We fit out resuscitation rooms in teaching hospitals and need a robotic arm CPR machine on its own patient board, because staff tire within minutes of compressing by hand.
The first year's use is on manikins; we run the medical approval ourselves.

1. Ten a year, at about €9,000 each to make, battery included.
2. It compresses an adult's chest by 53 mm, 80 to 120 times a minute, with up to 700 N. Rate and depth are set on the machine.
3. The breastbone lies 580 to 650 mm from the foot of the arm and 130 to 250 mm above the board. The push is square to the board. Both long sides of the patient's trunk stay free for staff.
4. One person brings the arm in while another compresses. The hands-off pause is 10 s at most. The arm must not sag when let go.
5. If power fails, the chest must be free to rise, and the arm must still come off the patient. An emergency stop cuts the drive, and letting it out restarts nothing.
6. It runs 45 minutes on its own battery, which is changed without tools and without moving the arm. The rooms supply 24 V, 100 W through a 5.5 x 2.1 mm plug.
7. In use it fits on our 1,050 x 800 mm table. Two people lift it, so 45 kg at most. It must stand safely with the arm parked aside and nobody on the board.
8. It is wiped down with disinfectant. Whatever touches the skin is new for each patient. Finger gaps follow ISO 13854.
9. The maker is a small machine shop with two fitters. No single part may need a dedicated tool above €1,500.

The designer's answer:

## What the chest does to the arm

The load is not the arm's weight but the chest's push: 700 N upward, 650 mm from the column. That is 700 × 0.65 = 455 N m at the shoulder and in the foot. At the elbow the worst case is the far, high chest, with the forearm reaching 0.36 m: 252 N m.

I put the shoulder 550 mm above the board, with links of 400 and 470 mm. The four corners of the chest's range then need the upper arm 31 to 51° above level and the elbow at 83 to 100°. The joints allow 0 to 90° and 72 to 162°.

## Who moves the arm, and what holds it

| Choice | Alternative | Why it loses |
|---|---|---|
| Links fold in a vertical plane | Links swing level | 120 mm of chest height needs a separate lift that also carries 455 N m |
| Placed by hand, then locked | Geared motors with brakes | Three more drives strain the €9,000, and the arm must move with power off |
| Pack of 26 friction discs | One friction face | 455 / (0.15 × 0.033) = 92 kN of clamp |
| Friction | Toothed lock | 60 teeth give 6° steps, 68 mm at 650 mm |
| Ball screw | Crank | 700 N × 30 mm = 21 N m, so a gearbox, and the crank's radius fixes the depth |

## Holding 455 N m with one lever

Shoulder and elbow each have a lock of the same design. Two nested disc springs give 7.74 kN. Stainless and bronze discs meet on 25 faces at a mean radius of 33 mm: 0.15 × 7,740 × 25 × 0.033 = 958 N m. That is twice the shoulder's need, which I want because friction is the least certain number here.

Half a turn of an M12 screw closes it. Lead and thread friction come to about 1 mm of effective radius, so 8 N m, or some 70 N on a 110 mm lever.

Discs need play to slide: 0.04 mm at lobes and tabs, about 0.14° a joint. The first push therefore lifts the pad about 2.5 mm. Its lip stands 5 mm proud, and the load cell then finds the chest again.

Open, four small springs leave 138 N on the pack, a drag of 17 N m. Flat spirals carry the arm's weight. I estimate that they leave at most 13 N m over the board, so the arm should stay put.

| Axis | Needed | Available |
|---|---|---|
| Swivel | 455 N m tilt; only side pushes turn it | two 32008 taper bearings; clamp about 60 N m, to be tested |
| Shoulder | 455 N m | 958 N m |
| Elbow | 252 N m | 958 N m |
| Wrist | side force on the pad | 92 N m, or 275 N at 334 mm |
| Piston | 0.62 N m at 700 N | 0.72 N m at the driver's limit |

The links are aluminium tubes, 80 x 5 mm. The column is weakest where its 42 mm keypad window lies across from the 14 mm cable hole: 455,000 × 40 / 430,000 = 42 MPa, against a yield of about 240 MPa. Every stroke repeats it, so fatigue at the window's corners and the hole has to be worked out before release.

## A foot that does not lean on plywood

Bolts through plywood and hollow rails would loosen as those crush. Four steel sleeves carry the M10 bolts' grip from the foot plate to a backing plate. A steel box, 100 x 40 x 3 mm, runs from there under the chest to the far end rail, 23° off the board's length like the arm. The stroke's force closes in it: 455,000 × 20 / 184,000 = 49 MPa at its sleeve hole, against a yield of 235 MPa. Hole and welds need the same fatigue sum.

The column stands at the board's head end, so the trunk's long sides stay free. The swivel's 180° lies mostly toward the wide side of the board, which supports the parked arm.

## The piston in the wrist

A 5 mm lead at 90 % efficiency needs 700 × 0.005 / (2π × 0.9) = 0.62 N m. A frameless 50 x 14 mm motor gives 0.42 N m continuously at 8.8 A, or 475 N. The driver trips at 15 A, which is 0.42 × 15 / 8.8 = 0.72 N m, or 810 N. A stroke without dwell against a springy chest averages 700 / √3 = 404 N rms.

I expect the arm to give about 7 mm at 700 N, so the piston moves 60 mm for 53 mm of depth. At 120 a minute it has 0.25 s, and 316 mm/s leaves 0.06 s each for speeding up and slowing down. Strokes turn back with the piston 23 mm out, which keeps 25 mm between neck and gland. They end at 83 of 90 mm, before the joints' play is added.

There is no brake. The chest drives the screw back when power fails, slowed by a resistor that the dropped stop relay lays across the motor bridge.

## Ten a year: material and process

Twenty-four cover designs at one mould each would break the tooling limit, so they are sintered. Only the pad gets a mould. Yokes, tongues, pins and discs are the same at both joints, which doubles their batch.

| Pieces | Material | Process and what it asks |
|---|---|---|
| Yokes, tongues, cheeks, motor case | 7075-T6 | milled; the tongue's two bush seats bored in one pass |
| Link tubes | 6061-T6 | sawn, bored for plugs |
| Foot, backing and tail plates | S235 | laser cut, flat |
| Spigot | C45 | turned, seats ground |
| Pivot pins, lock screws, lock rings | 42CrMo4 | turned |
| Lock discs, wrist leaves | 301 stainless, phosphor bronze | laser cut; the discs' driving flanks milled |
| Covers, panels, holster | PA12 | sintered, painted |
| Plunger, gland, neck | 304 stainless | turned |
| Pad | silicone | moulded, stretched over an acetal plate |
| Rails; table top | 6063-T6; plywood | sawn; routed |

Motor, ball screw, load cell, bearings, disc springs, battery, screen and switches are bought.

## Cables and wet cloths

A power and a signal cable pass beside the shoulder and elbow pivots, each with a slack loop. Aprons and guards keep fingers off cables and springs. Clear films cover the keys, O-rings seal the dials, and the display's vents look down.

The stop button's contact feeds the relay, the soft start and the gate drivers, so it cuts the drive without software. Only the Start key closes that loop again. No stroke starts unless sensors read all four locks as shut.

## Building it and getting back in

Swivel, both joints and drive head are built on the bench. The tubes are then stacked over their plugs, bonded and screwed, with the harness drawn through. Housings, panels, levers, pad and battery follow. A slotted nut on each pivot pin takes up disc wear. To open a joint fully, its bonded spring guard must be cut free.

## Check against the brief

- **€9,000:** not costed. Hand placing, shared joint pieces and sintered covers serve it, but parts and hours must be priced before release.
- **700 N, 80 to 120 a minute:** the force is met by calculation, 0.62 of 0.72 N m. That margin is thin, so the full rate at 700 N and the motor's heating are to be tested.
- **53 mm:** travel is enough, 23 + 60 + 2.5 for the joints' play = 85.5 of 90 mm. Rate and depth have a dial each. The correction for the arm's give is to be tested.
- **Chest range, free sides:** met. All four corners lie within the joints' angles, and the column stands at the head end.
- **Square push:** within the wrist's range everywhere, but set by eye; to be tested.
- **10 s pause:** to be tested. There are three levers and a bail, and no central release, which is the price of unpowered locks. If one person takes longer, a shared release has to be designed.
- **No sag:** 13 against 17 N m by estimate, down to a friction of 0.15 × 13 / 17 = 0.115; to be tested. Should the discs slip, the lock springs must be stronger.
- **Power failure:** all locks open by hand. The chest's return is to be tested.
- **Emergency stop:** met by the circuit as planned; to be tested.
- **45 minutes:** 25.9 V × 3.3 Ah = 85 Wh, or 57 minutes at the 90 W allowed; to be tested.
- **Battery change:** met, without tools or moving the arm: the pack lifts out behind the column. Compressions stop meanwhile, even on room supply, because that feeds the pack's charger. Swap and restart must fit the 10 s pause; if a trial shows more, a second pack has to bridge it.
- **Room supply:** 90 of 100 W, which leaves little for the charger's losses; to be tested.
- **Table:** met, 951 x 713 mm over holster, side rail and feet.
- **45 kg:** met by estimate, about 39 kg; to be weighed.
- **Standing with the arm parked:** missed. I estimate that about 65 N sideways on the elbow tips the empty machine. Clamps must tie the frame to the table; their grip has to be worked out for that table's edge, which the brief does not give. The push is then to be measured again, table included.
- **Disinfectant:** to be tested.
- **New skin contact:** met at the chest, where the pad is thrown away, and by size under head and back. A board that is only wiped would miss it there, so throwaway sheets of film-backed paper, 700 x 650 mm, come with the machine. One is taped to the board at its four corners before each patient. It begins 805 − 700 = 105 mm from the column's axis, and the head at about 150 mm with the chest at 650 mm. At 580 mm the crown comes to about 89 mm, but the head touches the board only from about 150 mm. It must not slide under the strokes, which is to be tested.
- **ISO 13854:** at least 25 mm behind the clamp bail's bar, beside its legs and during strokes. Legs set by the column alone, 40 + 25 = 65 mm off its axis, would pass the clamp collar at 19 mm; these stand 46 + 25 = 71 mm off and clear the collar too. A magnet in the leg would then be 27 mm from its lock switch, so a boss on the leg carries it to 4 mm. Missed under the opened bail, which lands on the board, in the arm's folds, where the links close on each other, and in the piston's last 23 mm, where it only creeps, at 110 N at most. A stop must catch the bail 25 mm above the board, with the clamp still letting go and no new gap for a finger; its form has to be worked out. Gaiters must cover the folds and a sleeve on the neck the piston's gap, both to be worked out for the full movement.
- **Tooling:** one pad mould; not costed. Its price has to be shown to stay within €1,500.

## What comes next

The model that follows does not have these changes yet.

1. Draw and try out the table clamps, the bail's stop, the gaiters and the sleeve on the neck. Release waits for them.
2. Time the battery swap, work out the fatigue of column and steel box, and price parts, hours and the pad's mould. Release waits for these too.
3. Try the sheet under the strokes. It holds up use on patients, not on manikins.

design.py (build123d, millimetres) builds the pieces and their assembly, and ends with product, the parts list, where each made piece names the folder of its shop programs. Its other words: bodies: what moves as one, the first standing still; joins: how the copies of a body hold; joints: a tree, each at 0 in the pose drawn; after: joints that move first; holds_by: the pair that keeps a setting, or hand, or load; stops: copies that meet at the end of a range; couples: gears, screws, belts and cables; springs: their two ends; cables: drawn only; order: each copy with the way it comes from, and how far; show: about six seconds of the product at work; carries: the load of its use; yearly: how many are made in a year; spec: the ratings, loads, sizes and flows of such a product; drives: what moves each axis; tools: tool points with their payload; unit: two parts of one bought reducer or screw. Part 1 of 5:

FILE: design.py
"""Folding-arm chest compression robot on its patient board.

The arm is balanced by spiral springs, placed by hand and clamped by friction locks; a frameless motor and a ball screw in the wrist drive the pad.
"""
import functools
import math
from collections import namedtuple

from build123d import *


# ---------------------------------------------------------------- axes and pose
TABLE_Z, TABLE_TURN = 105, -67
SHOULDER_HEIGHT, UPPER_ARM, FOREARM = 550, 400, 470
SHOULDER_ANGLE, ELBOW_ANGLE, WRIST_ANGLE = 120, 100, 140  # included between the two links
SHOULDER_RANGE, ELBOW_RANGE, WRIST_RANGE = (90, 180), (72, 162), (80, 230)
SWIVEL_RANGE, BAIL_SWING, TRAVEL = (-135, 45), 95.9, 90  # the swivel turns the arm off the patient on the side where the board carries it
DEPTH = 53  # from where the load cell finds the chest: the controller lengthens the stroke by the arm's give, 1 mm for each 100 N

# ---------------------------------------------------------------- patient board; x runs from the column toward the feet
TOP_X, TOP_Y, TOP_T, TOP_R = (-85, 805), (-508, 142), 15, 12
RAIL, RAIL_INSET = 40, 25
RAIL_SLOT, RAIL_LIP, RAIL_GROOVE, RAIL_DEEP, RAIL_CORE = 8.2, 4.5, 20, 12.2, 6.8  # 40 series profile, slot 8
FRAME_X, FRAME_Y = (TOP_X[0] + RAIL_INSET, TOP_X[1] - RAIL_INSET), (TOP_Y[0] + RAIL_INSET, TOP_Y[1] - RAIL_INSET)
LONG_RAIL, END_RAIL = FRAME_X[1] - FRAME_X[0] - RAIL, FRAME_Y[1] - FRAME_Y[0] - RAIL
RAIL_Z = -TOP_T - RAIL / 2
TOP_SCREW_X, TOP_SCREW_SEAT = (70, 390, 710), 7
CORNER_WALL = 5
BEARER_W, BEARER_WALL, BEARER_TURN, BEARER_SCREW_AT, BEARER_SCREW_ASIDE = 100, 3, -90 - TABLE_TURN, (300, 700), 30  # it lies under the arm
TAIL_PLATE, TAIL_INSET, TAIL_SLOT, HEAD_SCREW_Y, TAIL_SCREW_Y = (80, 160), 25, 6, 25, 45
RIVET_NUT_D, RIVET_NUT_HEAD, RIVET_NUT_THREAD = 9, 10, (-11.2, -4.7)  # M6 as set
FOOT_D, FOOT_H, FOOT_STUD = 60, 20, 62
SIDE_RAIL_D, SIDE_RAIL_WALL, SIDE_RAIL_OUT, SIDE_RAIL_X = 20, 2, 47, (145, 605)
BRACKET_D, BRACKET_W, BRACKET_SOCKET, BRACKET_EAR, BRACKET_T = 32, 22, 16, 16, 8

# ---------------------------------------------------------------- swivel; heights above the board
PLATE, PLATE_T, PLATE_BORE, PLATE_BOLTS, BACKING_T = 160, 12, 64, 120, 8
PLATE_SLEEVE, SLEEVE_HOLE = (11, 18, TOP_T + RAIL), 18.5  # bore, outside, length
PLATE_SEAL, PLATE_SEAL_GROOVE = (110, 3), (4, 2.4)  # O-ring under the foot plate: bore and cord; width and depth
SOCKET_D, SOCKET_TOP, SOCKET_LAND, SOCKET_SCREW_R = 92, 83, 60, 40
TAPER_BORE, TAPER_D, TAPER_T, TAPER_CUP = 40, 68, 19, 14.5  # taper roller bearing 32008
CUP_SEAT, CONE_SEAT, SLIDING_SEAT = TAPER_D - 0.06, TAPER_BORE + 0.02, TAPER_BORE - 0.02  # the upper cone is pressed on; the nut slides the lower one
SWIVEL_SEAL_W = 8  # rotary shaft seal 48 x 68, over the upper bearing
SPIGOT_SHOULDER = SOCKET_TOP - SWIVEL_SEAL_W - 1
TAPER_Z = (PLATE_T + TAPER_T, SPIGOT_SHOULDER - TAPER_T)
SlottedNut = namedtuple("SlottedNut", "m pitch d face high slot deep washer t tabs key_r")  # DIN 981, with its tab washer to DIN 5406
SPIGOT_NUT, PIVOT_NUT = SlottedNut(TAPER_BORE, 1.5, 58, 50, 9, 6, 2.5, 62, 1.25, 13, 17.5), SlottedNut(20, 1, 32, 26, 6, 4, 2, 36, 1, 11, 8.5)  # KM8 with MB8, KM4 with MB4
TAB_PLAY = 0.2
CLAMP_D, CLAMP_T, CLAMP_LUG, CLAMP_SLIT, CLAMP_DOWELS = 48, 22, 44, 4, (160, 200)
CLAMP_TOP = SOCKET_TOP + CLAMP_T
CLAMP_SHIM = (12, 18, 1)  # DIN 988; it is lapped at fitting, so that the bail locks upright with 10 degrees in hand
SPIGOT_BORE, SPIGOT_CUP, SPIGOT_FLOOR, COLUMN_Z = 25, 62, 11, 108
STOP_PIN, STOP_PLAY = 8, 0.5  # the stops of swivel and wrist
SWIVEL_STOP_R, SWIVEL_GROOVE_DEEP = 30, 4
LEAD_ANGLE, LEAD_HOLE, LEAD_GROOVE_DEEP, BAIL_SWITCH_RISE = 60, 6.5, 6, 4  # the way of the bail switch's lead, which is threaded switch first

# ---------------------------------------------------------------- bail
BAIL_X, BAIL_Z = 32, SOCKET_TOP + CLAMP_T / 2
BAIL_HALF, BAIL_T, BAIL_W, BAIL_HUB = 71, 10, 20, 32  # the legs stand a finger's room off the clamp collar
BAIL_RISE, BAIL_R, BAIL_SWEEP, BAIL_BAR = 38, 100, 86, 18
FINGER_GAP, BAIL_GRIP = 25, 14  # the bar is bowed round the column, so that fingers stay free (ISO 13854)
BAIL_BOSS = CLAMP_LUG + 4  # here the magnet's boss ends, close to the collar
BAIL_TIP = (-BAIL_R * (1 - math.cos(math.radians(BAIL_SWEEP))), BAIL_RISE + BAIL_R * math.sin(math.radians(BAIL_SWEEP)))

# ---------------------------------------------------------------- links; a link leaves its joint along -z
TUBE_D, TUBE_END = 80, 56
TUBE_BORE, PLUG_SEAT, PLUG_D, PLUG_L, FLANGE_D, FLANGE_TOP = 70, 72, 71.8, 45, 75, 46
CUP_D, CUP_FLAT, CUP_R, CUP_FLOOR, TUBE_SCREWS = 66, 54, 9, 60, (14, 32)
WRIST_TUBE_END = 78
COLUMN_END, UPPER_END, FOREARM_END = SHOULDER_HEIGHT - COLUMN_Z, UPPER_ARM - TUBE_END, FOREARM - WRIST_TUBE_END

# ---------------------------------------------------------------- friction locks
# Half a turn of a lever presses a pack of discs together through disc springs, at any angle of the joint. At a friction of 0.15:
#   With the lever open, four lock springs keep 138 N on each pack: its drag of 17 N m holds what the balance spring leaves of the arm's weight.
#   Lobes and tabs are milled to their grooves. Their play, 0.14 degrees a joint, lifts the pad 2.4 mm at the first push, less than its lip stands proud;
#   the load cell then finds the chest anew. The balanced arm cannot turn the clamped pack back (38 N m on each end face), so the play is not crossed again.
#   A shim brings each pack to its height. The nut on the pivot pin is then set for 70 N on the lever at its stop, in steps of 0.023 mm, and takes up wear in service.
DISCS, DISC_T, DISC_D, DISC_PLAY, DISC_HUB, INNER_BORE, OUTER_BORE = 26, 0.6, 75, 0.04, 52, 56, 57
LOBES, LOBE_W, LOBE_R, TABS, TAB_WIDE, ROOT_R = range(30, 360, 60), 8, 19, (60, 120, 240, 300), 16, 1.6
PACK, BASKET, PACK_SHIM = DISCS * DISC_T / 2, DISC_D + 0.6, (60, 75, 1)  # DIN 988, chosen from 0.2 to 1.8 in steps of 0.1
LEAVES, LEAF_T, LEAF_D, LEAF_EAR, LEAF_PLAY, LEAF_DOWEL, LEAF_DOWEL_R, LEAF_ANGLES = 12, 0.8, 52, 11, 0.15, 5, 29, (51, 45)  # the dowel's angle on the head, and on the cheek
DiscSpring = namedtuple("DiscSpring", "d bore t cone")  # DIN 2093, with the cone that is left when the lever is shut
ARM_DISC_SPRING, WRIST_DISC_SPRING = DiscSpring(31.5, 16.3, 1.75, 0.17), DiscSpring(25, 12.2, 1.5, 0.14)
LOCK_BEARING = (15, 28, 9)  # thrust ball bearing 51102
RING_D, RING_T, RING_FLOOR, LOCK_COLLAR_T, LOCK_THREAD = 42, 5, 3, 4, (4, 22)
SPRING_D, SPRING_WIRE, SPRING_COILS, SPRING_FREE, SPRING_SEAT, SPRING_R, SPRING_ANGLES = 7, 1, 5, 14, 10, 16.5, range(45, 360, 90)
LEVER_SWING, LEVER_L, LEVER_W, LEVER_HUB, LEVER_T, LEVER_GAP, STUB_D, CROSS_PIN = 180, 110, 18, 24, 8, 2, 9.97, 4
SENSOR_D, SENSOR_L, SENSOR_R, SENSOR_GAP, MAGNET_D, MAGNET_T = 6, 3.5, 10.5, 1.5, 4, 2

# ---------------------------------------------------------------- balance springs
# Spirals of flat steel lift upper arm and forearm. Rows: thickness, outer radius, steps of the spiral, the joint's angle as drawn, and the degrees wound on there.
# The elbow's thinner tang hinges in its notch, so its coils lie off centre under load and need more room under the guard.
Spiral = namedtuple("Spiral", "t r steps joint wound")
SHOULDER_SPIRAL, ELBOW_SPIRAL = Spiral(4, 41, 3, SHOULDER_ANGLE, 75), Spiral(2.5, 37.5, 4, ELBOW_ANGLE, 150)
SPIRAL_W, SPIRAL_X, SPIRAL_PLAY = 15, -37, 0.3
TANG_SLOT, TANG_BEND, TANG_ENDS, TANG_ANGLE = 4.2, 4, (15, 53), 120

# ---------------------------------------------------------------- shoulder and elbow; the axis is x, the fold is toward -y
BLADE_D, BLADE_OUT, NECK_ANGLE, NECK_R = 88, 21, 34, 8.5
HUB_D, HUB_END, BUSH_RECESS = 48, 37.3, 1.7
PIVOT_D, PIVOT_STEP, PIVOT_END, PIVOT_TOP, LEVER_STOP_L = PIVOT_NUT.m, -44, -50.5, BLADE_OUT + 2, 14
PIVOT_SETTING = 1  # the nut sets the pin so far each way: together more than a pitch of the lock screw, whose thread may start anywhere
PIVOT_BUSH = (20, 23, 11.5, 30, 1.5)  # bore, outside, length, flange, wall
PIVOT_KEY, PIVOT_KEYWAY = (4, 16), (7.5, 11.8)  # DIN 6885; the keyway's floor in the pin and in the yoke
STOP_DOWEL, STOP_R, STOP_DEEP = (6, 24), 42.5, 8.5
STOP_ANGLE = (SHOULDER_RANGE[0] - ELBOW_RANGE[0]) / 2  # the dowel stands so far to one side at the shoulder, and to the other at the elbow
WAY_X, WAY_Y, WAY_D, LINER_WALL, LINER_TAB = 26.8, 6.5, 10.5, 1, (10, 12)
DRUM_R, DRUM_WALL, DRUM_W, COLLAR_LIP, SHUTTER_END, SHUTTER_SCREW = 48.8, 2.3, 84, 66, 140, 120
LIP_CLEAR, LIP_EDGE, LIP_BEVEL = 20, 0.8, 6  # the folded collar's lip ends so many degrees from the other link; its edge, and the degrees of its bevel
APRON_PLAY, APRON_RIB, APRON_WEB, APRON_SLOT, APRON_SIDE = 0.6, 34, 3.8, 8, 41.5
APRON_R, APRON_INSIDE = FLANGE_TOP - APRON_PLAY, 43.4
GUARD_THIN = (44.3, 90)  # its inner radius from this angle on, where the spring swells as the joint opens
APRON_ANGLES, APRON_ROOT, GUARD_FOOT = (22, 113), 50, (-35, -9)  # degrees from the yoke's link
POST_R, POST_ANGLE, TIE_Z, TIE_D = 39.5, 315, 22, 8.5

# ---------------------------------------------------------------- housings; an oval is (upper radius, lower radius, their distance, its middle)
Housing = namedtuple("Housing", "width wall full face bow tilt end sleeve slot swing")
SHOULDER_HOUSING = Housing(110, 2.8, (53.5, 53.5, 2, 0), (41, 41, 20, 0), 1.2, 0, TUBE_END, 47, 80.8, SHOULDER_RANGE)
ELBOW_HOUSING = Housing(116, 2.8, (53, 53, 24, 2), (40, 40, 44, 2), 1.2, -15, TUBE_END, 47, 80.8, ELBOW_RANGE)
WRIST_HOUSING = Housing(104, 2.2, (45, 42, 34, -17), (37.5, 33, 38, -19), 2.5, 0, WRIST_TUBE_END, 61, 48.5, WRIST_RANGE)
CROWN, CAP_T, CAP_INSET, LEDGE_T, LEDGE_W = 8, 2, 1.5, 2.5, 9
CAP_SCREW = (23, -29)
HOOK_W, HOOK_T, HOOK_REACH = 12, 1.8, 2
FOREARM_SLIT, FOREARM_SLIT_ANGLE = 2, 50  # the gap over the forearm where it leaves the elbow
CAP_PEGS = ((-9, 30.5), (9, 30.5), (-9, -64), (9, -64))

# ---------------------------------------------------------------- wrist fork and drive head
CASE_X, CASE_Y, CASE_Z, NOSE_D, NOSE_END = 28, 29, (-24, 23), 40.8, -56
FORK_IN, CHEEK_D = CASE_X + LEAVES * LEAF_T, 72
FORK_T, CROSSHEAD_Y, CROSSHEAD_Z, CROSSHEAD_FLOOR, CROSSHEAD_WAY = 9, 25.5, (-44, -60), 65, (18, 12)
CHEEK_SCREW, CHEEK_DOWEL = (11.5, -53), (21, -48.5)
TRUNNION_D, TRUNNION_BOSS, TRUNNION_END, TRUNNION_THREAD = 14.97, 23.4, 45.5, 13
WRIST_BUSH = (15, 17, 9, 23, 1)
LOCK_BUSH_RECESS, BOSS_GAP = 0.5, 0.6  # the lock cheek's bush is sunk, so that thin or worn leaves still take the whole clamp; its flange centres the last leaf
WRIST_FLANGE, WRIST_FLANGE_T, WRIST_SENSOR_R, WRIST_SENSOR_GAP = 38, 2.5, 16.5, 0.5
WRIST_MAGNET = (28, WRIST_FLANGE, 1.5)  # a ring, so that the switch in the cheek reads it at any angle of the head
WRIST_WAVE, PRELOAD_WAVE = (15.2, 22, 0.25, 0.9), (21.4, 25.6, 0.9, 2)  # bore, outside, thickness, working height
WRIST_STOP_R, WRIST_STOP_ANGLE, WRIST_SLOT_DEEP, STOP_LOBE, STOP_SEAT_DEEP = 20, 45, 6, 14, 10
STATOR_D, STATOR_BORE, STATOR_L, WINDING_H, STATOR_Z = 50, 35, 14, 4, -6  # frameless motor 50 x 14
ROTOR_D, ROTOR_BORE, ROTOR_Z = 33.8, 26, (-8, 10)
WINDING_ROOM, CASE_FLOOR, CELL_Z, CELL_T, CELL_BORE = 47.8, -12, -24, 6, 19
THRUST_BORE, THRUST_D, THRUST_T = 10, 26, 8  # angular contact bearing 7000
THRUST_Z = CELL_Z - 2 * THRUST_T
RETAINER_D, RETAINER_BORE, RETAINER_T, BUFFER_D, BUFFER_T = 34.3, 16, 4, 29, 4
CELL_GROOVE, CELL_GROOVE_R, CELL_WAY, CELL_WAY_Z = 4, 14.5, 8, -19
SCREW_D, SCREW_LEAD, SCREW_END, SCREW_TOP = 12, 5, -186, 21
NUT_D, NUT_Z, NUT_NOSE = 24, (-48, -75), 9
KEY_W, KEY_Z = 3, (-4, 8)
GUIDE_D, GUIDE_BORE, GUIDE_Z, GUIDE_THREAD = 36, 30, (THRUST_Z - RETAINER_T, -196), 14
PLUNGER_D, PLUNGER_BORE, PLUNGER_FLOOR = 24.97, 16, -190
GLIDE_D, GLIDE_L, GUIDE_PIN_D, GUIDE_PIN_Z = 29.8, 26, 8, -91
SPANNER_HOLE, GUIDE_SPANNER_Z = 4, -66
ENCODER_BOARD, ENCODER_SCREW_X, DRUM_CAP_SCREW = 22, 8.5, (22, 22.5)
LEAD_NOTCH, LEAD_NOTCH_Z = 16, 15

# ---------------------------------------------------------------- piston tube and pad; heights from the wrist axis
HEAD_R, HEAD_WALL, HEAD_W, HEAD_SPLIT, HEAD_COLLAR_D, HEAD_COLLAR_END = 42.3, 2.5, 55, 26, 47.5, -76
SLEEVE_D, SLEEVE_WALL, SLEEVE_Z = 44, 1.5, (-46, -205)
GLAND_D, GLAND_Z = 43, (-186, -220)
NECK_D, NECK_L, NECK_STUD = 34, 10, 13
PLUNGER_END = GLAND_Z[1] - 2  # keeps the neck off the wiper
STROKE_TOP = FINGER_GAP - GLAND_Z[1] + PLUNGER_END  # strokes turn back here, with a finger's room between neck and gland; the piston only creeps further in
NECK_CONE = 4  # leaves no sharp corner under the gland
PAD_Z = PLUNGER_END - NECK_L
PAD_D, PAD_H, PAD_WALL, PAD_FLAT, PAD_WAIST, PAD_LIP = 106, 24, 2.5, 22, 13, 96
PAD_HOLE = 44
LIP_PROUD, PAD_FLOOR, PAD_BOOT, PRESSURE_D = 5, 2.8, 54, 50

# ---------------------------------------------------------------- panels; z points out of the link, y runs along it
PANEL_PROUD, PANEL_T, PANEL_LAP, PANEL_R, KEY_SUNK, KEY_GAP = 2.2, 2, 2, 6, 0.05, 0.4
FILM_T, KEYPAD_FILM, RELEASE_FILM, MENU_FILM, DIAL_SEAL = 0.2, (46, 112), (30, 57), (86, 18), (6, 1.5)  # clear films seal the keys and O-rings the dials
PANEL_SCREW, SCREW_LAND, KEY_EAR, KEY_END_PLAY = 5, 8, 1.8, 0.5
BOARD_T, BOARD_R, PANEL_BOARD_Z, POST_D, SWITCH_NECK, SWITCH_H, SWITCH_STEM = 1.6, 5, 24, 6, 4.3, 7.3, 2.4
KEY_TRAVEL, DIAL_BUSH, DIAL_SHAFT = 0.25, 13.5, 26.5
KEYPAD_HEIGHT, KEYPAD_TURN, KEYPAD = 333, -34, (42, 122)
LARGE_KEY, SMALL_KEY, SQUARE_KEY, KEY_X = 19, 14, (17, 15), 10
LARGE_KEYS, SMALL_KEYS, PAUSE_KEY, SQUARE_KEY_Y = (39, 6, -20), (43, -2, -21, -40), (7, 21), -43
KEYPAD_KEYS = [*[(-KEY_X, y) for y in LARGE_KEYS], *[(KEY_X, y) for y in SMALL_KEYS], PAUSE_KEY, (-KEY_X, SQUARE_KEY_Y)]
POWER_BOARD, POWER_POSTS = (38, 118), ((0, 54), (1.5, -10), (3, -54))
CONTROLS_AT, CONTROLS, DIALS, RELEASE_KEYS, RELEASE_KEY = 243, (42, 158), (55, 11), (-29, -56), 20
DIAL_D, DIAL_SKIRT, DIAL_H, DIAL_Z = 24, 29, 12, 43
DRIVER_BOARD, DRIVER_POSTS = (38, 154), ((0, 72), (0, -9), (0, -72))

# ---------------------------------------------------------------- battery holster behind the column; y runs up from the pack's foot
BATTERY, BATTERY_HEIGHT, BATTERY_TURN, BATTERY_Z, BATTERY_PLAY = (57, 130, 88), 295, 158, 44, 0.3
HOLSTER_WALL, HOLSTER_FOOT, HOLSTER_RIM, HOLSTER_BACK, HOLSTER_SCREWS, HOLSTER_WAY = 2.5, -25, 60, 84, (13, 76), (14, -13)
LATCH_W, LATCH_ROOT, LATCH_Y, LATCH_BARB, LATCH_TOP = 20, 22, 52, 0.8, 70
CONTACTS, CONTACT_FLANGE, CONTACT_BLADES = (24, 10, 9), 2, 8
JACK_HEIGHT = 300

# ---------------------------------------------------------------- display; z points out of the screen, y is the height above the elbow axis
DISPLAY_AHEAD, DISPLAY_W, DISPLAY_Y, DISPLAY_DEEP, DISPLAY_WALL = 14, 123, (69, 166), 38, 2.5
SCREEN, SCREEN_Y, MODULE = (105, 59), 127.5, (110, 64, 4)
MENU_KEY, MENU_KEY_Y, MENU_KEYS = 11, 80.5, (-33, -11, 11, 33)
TAB_W, TAB_BOTTOM, TAB_DEEP, LUG_OUT, LUG_DEEP = 87, 54, 21, 55.5, 30
LUG_SLIT = 1.2
LUG_SCREW, LUG_WAY, LUG_WAY_SIZE = (62, -12.5), (-50, -22), (7, 11)
STOP_BUTTON, STOP_HEAD, STOP_TRAVEL = (83, -24.5), 25, 3
CONTROLLER, CONTROLLER_Y, CONTROLLER_Z = (102, 62), 107, -10.8
CONTROLLER_POSTS, LID_SCREWS = ((-45, 81), (-22, 89), (22, 89), (45, 81)), ((-45, 162.7), (45, 162.7), (-22, 72.4), (22, 72.4))

# ---------------------------------------------------------------- keyed plugs under the boards
POWER_PLUGS = {"battery": (-9, -31.5), "power": (10, 32), "signal": (-10.5, 51), "shoulder lock": (11, 51), "bail lock": (-12, -51)}
DRIVER_PLUGS = {"power": (-10, 39), "signal": (10.5, 66), "display": (-9.5, 66), "elbow lock": (12, 42), "motor": (0, -47),
                "hall": (-11, -63), "wrist lock": (12, -63), "encoder": (-11.5, -70), "load cell": (11.5, -70.5)}
CONTROLLER_PLUGS = {"display": (-42, 5), "stop": (15, -10), "screen": (0, 23)}

# ---------------------------------------------------------------- manikin; rows of (x, half width, top, underside)
BREASTBONE, PATIENT_TURN, ARM_CUT = 597, 4, 208
TORSO = ((385, 60, 86, 0), (398, 93, 92, 0), (412, 128, 98, 0), (445, 215, 110, 0), (490, 246, 123, 0), (540, 220, 131, 0), (595, 184, 134, 0), (660, 165, 133, 0), (725, 150, 129, 0), (760, 144, 126, 0), (795, 138, 122, 0))
SKULL = ((152, 12, 92, 66), (159, 36, 116, 42), (180, 60, 142, 18), (215, 75, 160, 3), (255, 77, 165, 2), (290, 72, 161, 11), (320, 64, 159, 24), (347, 53, 154, 38), (368, 38, 146, 62), (380, 15, 128, 96))
THROAT, NOSE, EAR = (265, 430, 58, 48), (292, 146, 42, 40), (255, 76, 52, 30)
FACE_SKIN, FACE_SEAM = 3, ((140, 100), (200, 74), (250, 55), (305, 68), (345, 88), (390, 122))  # the face is a skin over the skull; its edge, seen from the side
EYE, MOUTH, SKIN_PEG, SKIN_PEGS = (256, 32, 183, 30), (330, 44, 16, 160), 12, (570, 700, 775)  # (x, aside, height, radius of the hollow); (x, wide, long, top)

# ---------------------------------------------------------------- frames
BASE = Pos(0, 0, TABLE_Z)
TABLE = BASE * Rot(0, 0, TABLE_TURN)
SHOULDER = BASE * Pos(0, 0, SHOULDER_HEIGHT)
UPPER = SHOULDER * Rot(-SHOULDER_ANGLE, 0, 0)
UPPER_TIP = UPPER * Pos(0, 0, -UPPER_ARM) * Rot(0, 180, 0)
ELBOW = UPPER_TIP * Rot(ELBOW_ANGLE, 0, 0)
WRIST = ELBOW * Pos(0, 0, -FOREARM) * Rot(0, 180, 0)
HEAD = WRIST * Rot(-WRIST_ANGLE, 0, 0)
DISPLAY = Pos(ELBOW.position) * Pos(0, -DISPLAY_AHEAD, 0) * Rot(90, 0, 0)
BAIL = TABLE * Pos(BAIL_X, 0, BAIL_Z) * Rot(-90, 0, 0)
KEYPAD_SEAT = Pos(0, 0, KEYPAD_HEIGHT - SHOULDER_HEIGHT) * Rot(0, 0, KEYPAD_TURN) * Rot(90, 0, 0)
HOLSTER_SEAT = Pos(0, 0, BATTERY_HEIGHT - SHOULDER_HEIGHT) * Rot(0, 0, BATTERY_TURN) * Rot(90, 0, 0)
CONTROLS_SEAT = Pos(0, 0, -CONTROLS_AT) * Rot(0, 0, 180) * Rot(90, 0, 0)

# ---------------------------------------------------------------- features
X, Y, Z = Vector(1, 0, 0), Vector(0, 1, 0), Vector(0, 0, 1)
UP = (Align.CENTER, Align.CENTER, Align.MIN)
CUT = Mode.SUBTRACT
COARSE = {3: 0.5, 4: 0.7, 5: 0.8, 6: 1, 8: 1.25, 10: 1.5, 12: 1.75}
CLEARANCE = {3: 3.4, 4: 4.5, 5: 5.5, 6: 6.6, 8: 9, 10: 11}
SUNK_HEAD = {3: 6.72, 4: 8.96, 5: 11.2, 6: 13.44}
REAM_STOCK, DRILL_POINT = 0.2, 140
Hole = namedtuple("Hole", "kind d at way depth through sink pitch")


def drilled(d, at, way, depth, through=True, sink=0):
    return Hole("drill", d, Vector(at), way, depth, through, sink, 0)


def sunk(m, at, way, depth):
    """Clearance and countersink for an ISO 10642 screw."""
    return drilled(CLEARANCE[m], at, way, depth, sink=SUNK_HEAD[m])


def reamed(d, at, way, depth, through=False, lead=0.3):
    return Hole("ream", d, Vector(at), way, depth, through, lead and d + 2 * lead, 0)


def pin_seat(d, *place, **words):
    """Reamed under size, to grip an m6 dowel pin."""
    return reamed(round(d - (0.03 if d > 6 else 0.02), 2), *place, **words)


def tapped(m, at, way, depth, through=False, pitch=0):
    return Hole("tap", m, Vector(at), way, depth, through, 0, pitch or COARSE[m])


def pilot(hole):
    """Diameter and full depth of the drill that opens a hole."""
    if hole.kind == "tap":
        return round((hole.d - hole.pitch) * 10 + 0.01) / 10, hole.depth + 3 * hole.pitch * (not hole.through)
    if hole.kind == "ream":
        return round(hole.d - REAM_STOCK, 1), hole.depth + 0.8 * (not hole.through)
    return hole.d, hole.depth


def facing(at, way):
    return Location(Plane(at, z_dir=way))


def rod(d, at, way, length, mode=Mode.ADD):
    with Locations(facing(at, way)):
        Cylinder(d / 2, length, align=UP, mode=mode)


def cone(d0, d1, at, way, length, mode=CUT):
    with Locations(facing(at, way)):
        Cone(d0 / 2, d1 / 2, length, align=UP, mode=mode)


def block(x, y, z, mode=Mode.ADD):
    with Locations((sum(x) / 2, sum(y) / 2, sum(z) / 2)):
        Box(*[abs(span[1] - span[0]) for span in (x, y, z)], mode=mode)


def both(half):
    return -half, half


def cut_holes(holes):
    for hole in holes:
        d, depth = pilot(hole)
        rod(hole.d, hole.at - hole.way, hole.way, hole.depth + 1 + 0.3 * hole.through, CUT)
        if not hole.through:
            rod(d, hole.at, hole.way, depth, CUT)
            cone(d, 0, hole.at + hole.way * depth, hole.way, d / 2 / math.tan(math.radians(DRILL_POINT / 2)))
        if hole.sink:
            cone(hole.sink + 2, 0, hole.at - hole.way, hole.way, hole.sink / 2 + 1)


def seat(d, at, way, depth, lead=0.5):
    """A bored seat with its lead-in."""
    rod(d, at, way, depth, CUT)
    cone(d + 2 * lead, d, at, way, lead)


def turned(*profiles, mode=Mode.ADD):
    """Revolves an outside and an inside line of (radius, z), both listed the same way."""
    outside, *inside = profiles
    inside = inside[0] if inside else [(0, outside[0][1]), (0, outside[-1][1])]
    with BuildSketch(Plane.XZ) as section:
        Polygon(*outside, *inside[::-1], align=None)
    revolve(section.sketch, Axis.Z, mode=mode)


def sleeve(d, bore, z0, z1, mode=Mode.ADD):
    turned([(d / 2, z0), (d / 2, z1)], [(bore / 2, z0), (bore / 2, z1)], mode=mode)


def across(face, x0, x1, mode=Mode.ADD):
    """Extrudes a face drawn in (y, z) from x0 to x1."""
    extrude(Plane.YZ.offset(x0) * face, x1 - x0, dir=X, mode=mode)


def polar(r, angle):
    return r * math.cos(math.radians(angle)), r * math.sin(math.radians(angle))


def about_x(x, r, angle):
    """A point round a joint's axis; the angle runs from the link (-z) toward the fold (-y)."""
    along, aside = polar(r, angle)
    return Vector(x, -aside, -along)


def round_x(r, angle):
    """The same point in a sketch that is drawn in (y, z)."""
    return tuple(about_x(0, r, angle))[1:]


def sector(r, first, last):
    with BuildSketch() as fan:
        Polygon((0, 0), *[round_x(r, first + (last - first) * k / 4) for k in range(4, -1, -1)], align=None)
    return fan.sketch


def disc(r):
    with BuildSketch() as face:
        Circle(r)
    return face.sketch


def oblong(start, end, width):
    """A slot with round ends between two centres."""
    with BuildSketch() as slot:
        SlotCenterPoint((Vector(start) + Vector(end)) / 2, end, width)
    return slot.sketch


def rounded(size, r, at=(0, 0)):
    with BuildSketch() as plate:
        with Locations(at):
            RectangleRounded(*size, r)
    return plate.sketch


# ---------------------------------------------------------------- patient board
TOP_SCREWS = [(x, y) for y in FRAME_Y for x in TOP_SCREW_X]
BEARER_NUTS = [Vector(along, aside) for along in BEARER_SCREW_AT for aside in both(BEARER_SCREW_ASIDE)]
BEARER_SCREWS = [tuple(p.rotate(Axis.Z, BEARER_TURN))[:2] for p in BEARER_NUTS]
FOOT_BOLTS = [(x, y) for x in both(PLATE_BOLTS / 2) for y in both(PLATE_BOLTS / 2)]
TOP_OUTLINE = rounded((TOP_X[1] - TOP_X[0], TOP_Y[1] - TOP_Y[0]), TOP_R, (sum(TOP_X) / 2, sum(TOP_Y) / 2))
TOP_HOLES = [drilled(CLEARANCE[6], (*p, 0), -Z, TOP_T) for p in TOP_SCREWS + BEARER_SCREWS]
TOP_SLEEVE_HOLES = [drilled(SLEEVE_HOLE, (*p, 0), -Z, TOP_T) for p in FOOT_BOLTS]
SEAL_GROOVE = [sum(PLATE_SEAL) + side for side in both(PLATE_SEAL_GROOVE[0])]  # inner and outer diameter
TOP_COUNTERBORE = 12
TOP_GROOVE = oblong((0, 0), polar(SOCKET_SCREW_R - 4, LEAD_ANGLE), TOP_COUNTERBORE)  # leads the bail switch's lead under the spigot


def make_table_top():
    with BuildPart() as top:
        extrude(TOP_OUTLINE, -TOP_T)
        cut_holes(TOP_HOLES + TOP_SLEEVE_HOLES)
        for place in TOP_SCREWS + BEARER_SCREWS:
            rod(TOP_COUNTERBORE, (*place, 0), -Z, TOP_SCREW_SEAT, CUT)
        extrude(TOP_GROOVE, -LEAD_GROOVE_DEEP, mode=CUT)
        sleeve(*SEAL_GROOVE[::-1], -PLATE_SEAL_GROOVE[1], 0, CUT)
    return top.part


def rail_section():
    """Outline and hollows of the slotted profile."""
    h, lip, floor = RAIL / 2, RAIL / 2 - RAIL_LIP, RAIL / 2 - RAIL_DEEP
    half = [(h, h - 1.5), (h, RAIL_SLOT / 2), (lip, RAIL_SLOT / 2), (lip, RAIL_GROOVE / 2), (lip - 2.5, RAIL_GROOVE / 2), (floor, 4.8)]
    side = [(u, -v) for u, v in half] + half[::-1]
    quarters = [lambda u, v: (u, v), lambda u, v: (-v, u), lambda u, v: (-u, -v), lambda u, v: (v, -u)]
    corner = [(13, 13), (17.5, 13), (17.5, 17.5), (13, 17.5)]
    core = [polar(RAIL_CORE / 2, a) for a in range(0, 360, 15)]
    return [turn(*p) for turn in quarters for p in side], [core, *[[turn(*p) for p in corner] for turn in quarters]]


def rail_holes(length, bolts=()):
    ends = [tapped(8, (0, 0, end * length / 2), Z * -end, 20) for end in both(1)]
    return ends + [drilled(SLEEVE_HOLE, (0, RAIL / 2, z), -Y, RAIL) for z in bolts]


HEAD_RAIL_BOLTS = [y - sum(FRAME_Y) / 2 for y in both(PLATE_BOLTS / 2)]


def make_rail(length, bolts=()):
    outline, hollows = rail_section()
    with BuildPart() as rail:
        with BuildSketch():
            Polygon(*outline, align=None)
            for hollow in hollows:
                Polygon(*hollow, align=None, mode=CUT)
        extrude(amount=length / 2, both=True)
        cut_holes(rail_holes(length, bolts))
    return rail.part


def make_long_rail():
    return make_rail(LONG_RAIL)


def make_end_rail():
    return make_rail(END_RAIL)


def make_head_rail():
    return make_rail(END_RAIL, HEAD_RAIL_BOLTS)


CORNER_COUNTERBORE = 14
CORNER_HOLES = [*[drilled(CLEARANCE[8], way * -RAIL / 2, way, RAIL) for way in (X, Y)], tapped(10, (0, 0, -RAIL / 2), Z, RAIL / 2 - 4, through=True)]


def make_corner_block():
    with BuildPart() as corner:
        Box(RAIL, RAIL, RAIL)
        cut_holes(CORNER_HOLES)
        for way in (X, Y):
            rod(CORNER_COUNTERBORE, way * -RAIL / 2, way, RAIL - CORNER_WALL, CUT)
    return corner.part


BEARER_ENDS = [x / polar(1, BEARER_TURN)[0] for x in (FRAME_X[0] + RAIL / 2 + 1, FRAME_X[1] - RAIL / 2 - 1)]
BEARER_HOLES = [drilled(SLEEVE_HOLE + 1.5, Vector(PLATE_BOLTS / 2, -PLATE_BOLTS / 2, RAIL / 2).rotate(Axis.Z, -BEARER_TURN), -Z, RAIL),
                *[drilled(RIVET_NUT_D, p + Z * RAIL / 2, -Z, BEARER_WALL, sink=RIVET_NUT_HEAD) for p in BEARER_NUTS]]


def make_bearer():
    """Runs from under the column to under the chest, so that the stroke's force closes in it and does not twist the frame"""
    with BuildPart() as bearer:
        span = (BEARER_ENDS[0] - BEARER_W, BEARER_ENDS[1] + BEARER_W)
        across(rounded((BEARER_W, RAIL), 2 * BEARER_WALL), *span)
        across(rounded((BEARER_W - 2 * BEARER_WALL, RAIL - 2 * BEARER_WALL), BEARER_WALL), *span, CUT)
        for end, keep in zip(BEARER_ENDS, (Keep.TOP, Keep.BOTTOM)):
            split(bisect_by=Plane((end, 0, 0), z_dir=polar(1, -BEARER_TURN)), keep=keep)
        cut_holes(BEARER_HOLES)
    return bearer.part


TAIL_AT = Vector(1, math.tan(math.radians(BEARER_TURN))) * (FRAME_X[1] - TAIL_INSET)
TAIL_SCREWS = [(TAIL_INSET, y) for y in both(TAIL_SCREW_Y)]


def tail_plate_outline():
    with BuildSketch() as outline:
        RectangleRounded(*TAIL_PLATE, 8)
        with Locations(*TAIL_SCREWS):
            SlotCenterToCenter(TAIL_SLOT, CLEARANCE[6], mode=CUT)
    return outline.sketch


def make_tail_plate():
    """Welded under the bearer's far end, which it hangs from the end rail"""
    with BuildPart() as plate:
        extrude(tail_plate_outline(), BACKING_T)
    return plate.part


def make_side_rail():
    with BuildPart() as tube:
        sleeve(SIDE_RAIL_D, SIDE_RAIL_D - 2 * SIDE_RAIL_WALL, 0, SIDE_RAIL_X[1] - SIDE_RAIL_X[0])
    return tube.part


def make_rail_bracket():
    """Stands on the frame's side at y = 0; the rail ends at x = 0."""
    back = BRACKET_SOCKET - BRACKET_W
    with BuildPart() as bracket:
        rod(BRACKET_D, (back, -SIDE_RAIL_OUT, 0), X, BRACKET_W)
        block((back, BRACKET_SOCKET), (-SIDE_RAIL_OUT, 0), both(BRACKET_D / 2 - 5))
        fillet(bracket.edges().filter_by(GeomType.CIRCLE), 2)
        extrude(Plane.XZ * rounded((BRACKET_W + BRACKET_EAR + 4, BRACKET_D), 6, ((back + BRACKET_SOCKET - BRACKET_EAR) / 2, 0)), BRACKET_T)
        seat(SIDE_RAIL_D + 0.3, (BRACKET_SOCKET, -SIDE_RAIL_OUT, 0), -X, BRACKET_SOCKET)
        rod(CLEARANCE[6], (back - BRACKET_EAR / 2, 0, 0), -Y, BRACKET_T, CUT)
    return bracket.part


# ---------------------------------------------------------------- swivel
PLATE_OUTLINE = rounded((PLATE, PLATE), 14)
SOCKET_SCREWS = [polar(SOCKET_SCREW_R, LEAD_ANGLE + 45 * (k + 0.5)) for k in range(8)]
LEAD_DROP = polar(SOCKET_SCREW_R, LEAD_ANGLE)
PLATE_NOTCH = oblong((0, 0), LEAD_DROP, LEAD_HOLE + 1.5)
PLATE_BOLT_HOLES = [drilled(CLEARANCE[10], (*p, 0), Z, PLATE_T) for p in FOOT_BOLTS]
PLATE_SCREW_HOLES = [sunk(6, (*p, 0), Z, PLATE_T) for p in SOCKET_SCREWS]


def make_foot_plate():
    with BuildPart() as plate:
        extrude(PLATE_OUTLINE, PLATE_T)
        rod(PLATE_BORE, (0, 0, 0), Z, PLATE_T, CUT)
        extrude(PLATE_NOTCH, PLATE_T, mode=CUT)
        cut_holes(PLATE_BOLT_HOLES + PLATE_SCREW_HOLES)
    return plate.part


HEAD_SCREWS = [(FRAME_X[0], y) for y in both(HEAD_SCREW_Y)]
BACKING_HOLES = [*PLATE_BOLT_HOLES, *[drilled(CLEARANCE[6], (*p, 0), Z, BACKING_T) for p in HEAD_SCREWS]]


def make_backing_plate():
    """Welded under the bearer, and screwed to the head rail."""
    with BuildPart() as plate:
        extrude(PLATE_OUTLINE, BACKING_T)
        cut_holes(BACKING_HOLES)
    return plate.part


PLATE_SLEEVE_OUTSIDE = [(PLATE_SLEEVE[1] / 2 - 0.5, 0), (PLATE_SLEEVE[1] / 2, 0.5), (PLATE_SLEEVE[1] / 2, PLATE_SLEEVE[2] - 0.5), (PLATE_SLEEVE[1] / 2 - 0.5, PLATE_SLEEVE[2])]


def make_plate_sleeve():
    """Stands between foot plate and backing plate, so that the bolts clamp steel on steel and no plywood."""
    with BuildPart() as spacer:
        turned(PLATE_SLEEVE_OUTSIDE, [(PLATE_SLEEVE[0] / 2, z) for z in (0, PLATE_SLEEVE[2])])
    return spacer.part


SOCKET_OUTSIDE = [(SOCKET_D / 2 - 0.5, PLATE_T), (SOCKET_D / 2, PLATE_T + 0.5), (SOCKET_D / 2, SOCKET_TOP - 0.5), (SOCKET_D / 2 - 0.5, SOCKET_TOP)]
SOCKET_INSIDE = [(TAPER_D / 2 + 1, PLATE_T), (CUP_SEAT / 2, PLATE_T + 1), (CUP_SEAT / 2, TAPER_Z[0]), (SOCKET_LAND / 2, TAPER_Z[0]),
                 (SOCKET_LAND / 2, TAPER_Z[1]), (CUP_SEAT / 2, TAPER_Z[1]), (CUP_SEAT / 2, SPIGOT_SHOULDER - 1), (TAPER_D / 2, SPIGOT_SHOULDER),
                 (TAPER_D / 2, SOCKET_TOP - 1), (TAPER_D / 2 + 0.35, SOCKET_TOP)]
SOCKET_HOLES = [*[tapped(6, (*p, PLATE_T), Z, 16) for p in SOCKET_SCREWS], *[pin_seat(6, (*polar(SOCKET_SCREW_R, a), SOCKET_TOP), -Z, 8) for a in CLAMP_DOWELS],
                drilled(LEAD_HOLE, (*LEAD_DROP, SOCKET_TOP), -Z, SOCKET_TOP - PLATE_T)]


def make_socket():
    with BuildPart() as socket:
        turned(SOCKET_OUTSIDE, SOCKET_INSIDE)
        cut_holes(SOCKET_HOLES)
    return socket.part


def tab_way(nut, start, end):
    """The keyway for a tab washer's inner tab, from a shaft's end at start."""
    return Plane.YZ * oblong((0, start - nut.slot), (0, end), nut.slot + TAB_PLAY)


def cut_tab_way(nut, way):
    extrude(Pos(nut.key_r - TAB_PLAY, 0, 0) * way, nut.m, dir=X, mode=CUT)


SPIGOT_END, SPIGOT_TOP, SPIGOT_RELIEF, SPIGOT_LAND = 0.5, COLUMN_Z + PLUG_L, (PLATE_T, PLATE_T + 3, 37.6), CLAMP_D - 0.04
SPIGOT_TAB_WAY, SEAL_LEAD = tab_way(SPIGOT_NUT, SPIGOT_END, PLATE_T + 0.5), (1, 2.5)
SPIGOT_STEM = [(TAPER_BORE / 2 - 1.2, SPIGOT_END), (TAPER_BORE / 2, SPIGOT_END + 1.2), (TAPER_BORE / 2, SPIGOT_RELIEF[0]), (SLIDING_SEAT / 2, SPIGOT_RELIEF[1]),
               (SLIDING_SEAT / 2, TAPER_Z[1] - 1), (CONE_SEAT / 2, TAPER_Z[1]), (CONE_SEAT / 2, SPIGOT_SHOULDER),
               (SPIGOT_LAND / 2 - SEAL_LEAD[0], SPIGOT_SHOULDER), (SPIGOT_LAND / 2, SPIGOT_SHOULDER + SEAL_LEAD[1]), (SPIGOT_LAND / 2, CLAMP_TOP + 0.3), (TUBE_D / 2 - 0.5, CLAMP_TOP + 0.3)]
SPIGOT_PLUG = [(TUBE_D / 2 - 0.5, COLUMN_Z), (PLUG_D / 2, COLUMN_Z), (PLUG_D / 2, SPIGOT_TOP - 1), (PLUG_D / 2 - 1, SPIGOT_TOP)]
SPIGOT_INSIDE = [(SPIGOT_BORE / 2, SPIGOT_END), (SPIGOT_BORE / 2, COLUMN_Z + SPIGOT_FLOOR - 1), (SPIGOT_CUP / 2, COLUMN_Z + SPIGOT_FLOOR - 1), (SPIGOT_CUP / 2, SPIGOT_TOP)]
SWIVEL_STOP = polar(SWIVEL_STOP_R, 180 + TABLE_TURN - sum(SWIVEL_RANGE) / 2)
SPIGOT_HOLES = [pin_seat(STOP_PIN, (*SWIVEL_STOP, CLAMP_TOP + 0.3), Z, 8.5), *[tapped(4, (0, PLUG_D / 2, COLUMN_Z + z), -Y, (PLUG_D - SPIGOT_CUP) / 2 + 0.2, through=True) for z in TUBE_SCREWS]]


def make_spigot():
    with BuildPart() as spigot:
        turned(SPIGOT_STEM + SPIGOT_PLUG, SPIGOT_INSIDE)
        sleeve(TAPER_D, SPIGOT_RELIEF[2], *SPIGOT_RELIEF[:2], CUT)
        cut_tab_way(SPIGOT_NUT, SPIGOT_TAB_WAY)
        cut_holes(SPIGOT_HOLES)
    return spigot.part


def clamp_outline():
    with BuildSketch() as outline:
        Circle(SOCKET_D / 2)
        Rectangle(CLAMP_LUG, 2 * CLAMP_LUG, align=(Align.MIN, Align.CENTER))
        fillet(outline.vertices().filter_by_position(Axis.X, 1, CLAMP_LUG - 1), 9)
        with Locations((CLAMP_LUG, 0)):
            Rectangle(10, SOCKET_D, align=(Align.MIN, Align.CENTER), mode=CUT)
        fillet(outline.vertices().group_by(Axis.X)[-1].filter_by(lambda v: abs(v.Y) > CLAMP_LUG - 1), 3)
    return outline.sketch


def arc_slot(r, middle, swing, pin=STOP_PIN):
    """A curved slot in which a stop pin swings so far each way from the middle."""
    half = swing - math.degrees(STOP_PLAY / 2 / r)
    with BuildSketch() as slot:
        SlotArc(Edge.make_three_point_arc(*[polar(r, middle + a) for a in (-half, 0, half)]), pin + STOP_PLAY)
    return slot.sketch


SWIVEL_SLOT = arc_slot(SWIVEL_STOP_R, 180, (SWIVEL_RANGE[1] - SWIVEL_RANGE[0]) / 2)
BAIL_SWITCH = Vector(LEAD_DROP[0], CLAMP_LUG, BAIL_Z + BAIL_SWITCH_RISE)
CLAMP_LEAD_HOLES = [drilled(LEAD_HOLE, (*LEAD_DROP, SOCKET_TOP), Z, BAIL_SWITCH.Z + 3.5 - SOCKET_TOP, through=False), drilled(SENSOR_D + 0.1, BAIL_SWITCH, -Y, CLAMP_LUG - LEAD_DROP[1], through=False)]
CLAMP_DOWEL_HOLES = [drilled(6.1, (*polar(SOCKET_SCREW_R, a), SOCKET_TOP), Z, 10, through=False, sink=6.8) for a in CLAMP_DOWELS]
CLAMP_THREAD = (CLAMP_SLIT / 2, CLAMP_LUG)
CLAMP_SCREW_HOLES = [drilled(12.5, (BAIL_X, -CLAMP_LUG, BAIL_Z), Y, CLAMP_LUG - CLAMP_SLIT / 2), tapped(12, (BAIL_X, CLAMP_LUG, BAIL_Z), -Y, CLAMP_LUG - CLAMP_SLIT / 2, through=True)]


def make_clamp_collar():
    with BuildPart() as collar:
        extrude(Plane.XY.offset(SOCKET_TOP) * clamp_outline(), CLAMP_T)
        seat(CLAMP_D, (0, 0, CLAMP_TOP), -Z, CLAMP_T)
        block((0, SOCKET_D), both(CLAMP_SLIT / 2), (SOCKET_TOP, CLAMP_TOP), CUT)
        extrude(Plane.XY.offset(CLAMP_TOP) * SWIVEL_SLOT, SWIVEL_GROOVE_DEEP, dir=-Z, mode=CUT)
        cut_holes(CLAMP_DOWEL_HOLES + CLAMP_SCREW_HOLES + CLAMP_LEAD_HOLES)
    return collar.part


BAIL_OUT, BAIL_SEAT, CLAMP_SCREW_THREAD = BAIL_HALF + BAIL_T, 9.97, (-2, 22)
CLAMP_SCREW_HEAD = [(BAIL_SEAT / 2 - 0.5, -BAIL_OUT), (BAIL_SEAT / 2, -BAIL_OUT + 0.5), (BAIL_SEAT / 2, -BAIL_HALF), (9, -BAIL_HALF)]
CLAMP_SCREW_SHANK = [(9, -CLAMP_LUG - CLAMP_SHIM[2]), (6, -CLAMP_LUG - CLAMP_SHIM[2]), (6, CLAMP_SCREW_THREAD[1] - 1), (BAIL_SEAT / 2, CLAMP_SCREW_THREAD[1]), (BAIL_SEAT / 2, BAIL_OUT - 0.5), (BAIL_SEAT / 2 - 0.5, BAIL_OUT)]
CLAMP_SCREW_PINS = [pin_seat(4, (BAIL_SEAT / 2, 0, z), -X, BAIL_SEAT, through=True, lead=0) for z in both(BAIL_HALF + BAIL_T / 2)]


def make_clamp_screw():
    with BuildPart() as screw:
        turned(CLAMP_SCREW_HEAD + CLAMP_SCREW_SHANK)
        cut_holes(CLAMP_SCREW_PINS)
    return screw.part


def bail_outline():
    """Drawn in the bail's frame, where -y is up."""
    tip = (BAIL_TIP[0], -BAIL_TIP[1])
    with BuildSketch() as outline:
        SlotArc(Wire([Edge.make_line((0, 0), (0, -BAIL_RISE)), Edge.make_tangent_arc((0, -BAIL_RISE), (0, -1), tip)]), BAIL_W)
        Circle(BAIL_HUB / 2)
        fillet(outline.vertices().filter_by_position(Axis.Y, -BAIL_HUB / 2, -1), 12)
    return outline.sketch


BAIL_LEG_HOLES = [reamed(10, (0, 0, BAIL_T), -Z, BAIL_T, through=True), drilled(CLEARANCE[6], (BAIL_TIP[0], -BAIL_TIP[1], BAIL_T), -Z, BAIL_T),
                  reamed(4, (BAIL_HUB / 2, 0, BAIL_T / 2), -X, BAIL_HUB, through=True, lead=0)]
BAIL_MAGNET = Vector(BAIL_SWITCH.X - BAIL_X, -BAIL_SWITCH_RISE, 0)


def magnet_seat(at, way):
    rod(MAGNET_D + 0.1, at, way, MAGNET_T, CUT)


def make_bail_leg():
    with BuildPart() as leg:
        extrude(bail_outline(), BAIL_T, dir=Z)
        chamfer(leg.edges().group_by(Axis.Z)[0] + leg.edges().group_by(Axis.Z)[-1], 1)
        cut_holes(BAIL_LEG_HOLES)
    return leg.part


def make_magnet_boss():
    """Glued to one leg, it carries the magnet close to the lock switch in the collar."""
    with BuildPart() as boss:
        sleeve(BAIL_HUB, BAIL_SEAT + 0.2, 0, BAIL_HALF - BAIL_BOSS)
        magnet_seat(BAIL_MAGNET, Z)
    return boss.part


BAIL_BAR_X, BAIL_BAR_EDGE = BAIL_X + BAIL_TIP[0], 2.5
BAIL_BAR_HOLES = [tapped(6, (BAIL_BAR_X, end * BAIL_HALF, 0), Y * -end, 12) for end in both(1)]

def bail_bar_outline():
    """Seen from above, about the column's axis."""
    inside = TUBE_D / 2 + FINGER_GAP
    with BuildSketch() as outline:
        Circle(inside + BAIL_GRIP)
        with Locations((BAIL_BAR_X, 0)):
            Rectangle(BAIL_BAR, 2 * BAIL_HALF)
        with Locations((BAIL_BAR_X + BAIL_BAR / 2, 0)):
            Rectangle(TUBE_D, 2 * BAIL_HALF, align=(Align.MAX, Align.CENTER), mode=Mode.INTERSECT)
        Circle(inside, mode=CUT)
        fillet(outline.vertices().filter_by(lambda v: 1 < abs(v.Y) < BAIL_HALF - 1), 12)
    return outline.sketch


def make_bail_bar():
    with BuildPart() as bar:
        extrude(bail_bar_outline(), BAIL_BAR / 2, both=True)
        chamfer(bar.edges().group_by(Axis.Z)[0] + bar.edges().group_by(Axis.Z)[-1], BAIL_BAR_EDGE)
        cut_holes(BAIL_BAR_HOLES)
    return bar.part


# ---------------------------------------------------------------- link tubes
TUBE_SCREW_SINK = 0.3  # the heads lie under the tube's curve


def tube_screws(start, end, side):
    """Seats of the screws that hold the plugs in both ends."""
    return [Vector(0, side * (TUBE_D / 2 - TUBE_SCREW_SINK), -s) for s in (*[start + d for d in TUBE_SCREWS], *[end - d for d in TUBE_SCREWS])]


COLUMN_SCREWS, UPPER_SCREWS, FOREARM_SCREWS = tube_screws(TUBE_END, COLUMN_END, 1), tube_screws(TUBE_END, UPPER_END, -1), tube_screws(TUBE_END, FOREARM_END, -1)
JACK_SEAT = Vector(TUBE_D / 2, 0, JACK_HEIGHT - SHOULDER_HEIGHT)
TUBE_WALL = (TUBE_D - TUBE_BORE) / 2


def panel_screws(size):
    return both(size[1] / 2 + PANEL_SCREW)


def on_tube(place, y):
    """A point on a tube's skin under a panel, and the way in."""
    return (place * Pos(0, y, TUBE_D / 2)).position, -Plane(place).z_dir


def panel_taps(place, size):
    return [tapped(3, *on_tube(place, y), TUBE_WALL, through=True) for y in panel_screws(size)]


COLUMN_HOLES = [*[sunk(4, p, -Y, TUBE_WALL) for p in COLUMN_SCREWS], tapped(8, JACK_SEAT, -X, TUBE_WALL, through=True, pitch=1), *panel_taps(KEYPAD_SEAT, KEYPAD),
                *[tapped(4, *on_tube(HOLSTER_SEAT, y), TUBE_WALL, through=True) for y in HOLSTER_SCREWS], drilled(HOLSTER_WAY[0], *on_tube(HOLSTER_SEAT, HOLSTER_WAY[1]), TUBE_WALL + 1)]
UPPER_HOLES = [sunk(4, p, Y, TUBE_WALL) for p in UPPER_SCREWS]
FOREARM_HOLES = [*[sunk(4, p, Y, TUBE_WALL) for p in FOREARM_SCREWS], *panel_taps(CONTROLS_SEAT, CONTROLS)]


def make_tube(end, holes, windows=()):
    with BuildPart() as tube:
        sleeve(TUBE_D, TUBE_BORE, -end, -TUBE_END)
        for z, way in ((-end, Z), (-TUBE_END, -Z)):
            seat(PLUG_SEAT, (0, 0, z), way, PLUG_L + 1)
        for place, size in windows:
            extrude(Plane(place) * rounded(size, PANEL_R), TUBE_D, mode=CUT)
        cut_holes(holes)
    return tube.part


def make_column_tube():
    return make_tube(COLUMN_END, COLUMN_HOLES, [(KEYPAD_SEAT, KEYPAD)])


def make_upper_arm_tube():
    return make_tube(UPPER_END, UPPER_HOLES)


def make_forearm_tube():
    return make_tube(FOREARM_END, FOREARM_HOLES, [(CONTROLS_SEAT, CONTROLS)])


# ---------------------------------------------------------------- plugs, yoke and tongue
def cup_outline():
    with BuildSketch() as cup:
        Circle(CUP_D / 2)
        Rectangle(2 * CUP_D, CUP_FLAT, mode=Mode.INTERSECT)
        fillet(cup.vertices().filter_by(lambda v: abs(v.Y) > 1), CUP_R)
    return cup.sketch


def plug(top, end, floor):
    """The flange on which a tube seats, and the hollow plug that is bonded into it."""
    tip = -end - PLUG_L
    turned([(PLUG_D / 2 - 1, tip), (PLUG_D / 2, tip + 1), (PLUG_D / 2, -end), (FLANGE_D / 2, -end), (FLANGE_D / 2, -top)])
    extrude(Plane.XY.offset(tip) * cup_outline(), -floor - tip, dir=Z, mode=CUT)


def plug_holes(end, sides):
    return [tapped(4, (0, side * PLUG_D / 2, -end - s), Y * -side, (PLUG_D - CUP_FLAT) / 2, through=True) for side in sides for s in TUBE_SCREWS]


def blade_outline():
    """A disc on a neck whose flanks let the two links fold together."""
    reach = TUBE_END + PLUG_L
    flank = reach * math.tan(math.radians(NECK_ANGLE))
    with BuildSketch() as outline:
        Circle(BLADE_D / 2)
        Polygon((0, 0), (-flank, -reach), (flank, -reach), align=None)
        fillet(outline.vertices().filter_by_position(Axis.Y, -BLADE_D / 2, -1), NECK_R)
    return outline.sketch


def cable_way(inset=0):
    """Wide enough for the cables' plugs."""
    return oblong((WAY_X, -WAY_Y), (WAY_X, WAY_Y), WAY_D - 2 * inset)


def half_joint(x0, x1):
    """A plug with a blade between x0 and x1."""
    plug(FLANGE_TOP, TUBE_END, CUP_FLOOR)
    block((x0, x1), both(BLADE_D), (-FLANGE_TOP, BLADE_D))
    across(blade_outline(), -TUBE_D, TUBE_D, Mode.INTERSECT)
    extrude(Plane.XY.offset(-CUP_FLOOR) * cable_way(), CUP_FLOOR - FLANGE_TOP, dir=Z, mode=CUT)


def make_cable_liner():
    """Keeps the cables off the way's edges; they are tied to its tab."""
    (wide, long), inner = LINER_TAB, WAY_X - WAY_D / 2
    with BuildPart() as liner:
        extrude(Plane.XY.offset(-CUP_FLOOR - 1) * cable_way(0.1), CUP_FLOOR - FLANGE_TOP + 1, dir=Z)
        extrude(Plane.XY.offset(-CUP_FLOOR - 1) * cable_way(0.1 + LINER_WALL), CUP_FLOOR, dir=Z, mode=CUT)
        fillet([edge for face in liner.faces().filter_by(Axis.Z) for edge in face.inner_wires()[0].edges()], 0.7)
        block((inner - 2, inner + 0.4), both(wide / 2), (-CUP_FLOOR - long, -CUP_FLOOR))
        for side in both(1):
            block((0, WAY_X), (side * (wide / 2 - 1.5), side * wide), (2 - CUP_FLOOR - long, 6 - CUP_FLOOR - long), CUT)
    return liner.part


def notches(angles, width, r):
    """Radial slots that run out from r, drawn in (y, z)."""
    with BuildSketch() as slots:
        for angle in angles:
            add(oblong(round_x(r, angle), round_x(BLADE_D / 2 + 2, angle), width))
    return slots.sketch


def disc_hub():
    """The yoke's hub, with the grooves for the discs that turn with it."""
    with BuildSketch() as hub:
        Circle(DISC_HUB / 2)
        add(notches(LOBES, LOBE_W, LOBE_R), mode=CUT)
    return hub.sketch


JOINT_SLOT = arc_slot(STOP_R, STOP_ANGLE - 90 - sum(SHOULDER_RANGE) / 2, (SHOULDER_RANGE[1] - SHOULDER_RANGE[0]) / 2, STOP_DOWEL[0])
TANG_NOTCH, TANG_FLOOR = oblong(round_x(BLADE_D / 2, 0), round_x(TANG_ENDS[1] + 0.4, 0), TANG_SLOT), SPIRAL_X + SPIRAL_W
YOKE_HOLES = [tapped(3, about_x(BLADE_OUT, POST_R, POST_ANGLE), -X, 8), *plug_holes(TUBE_END, both(1))]
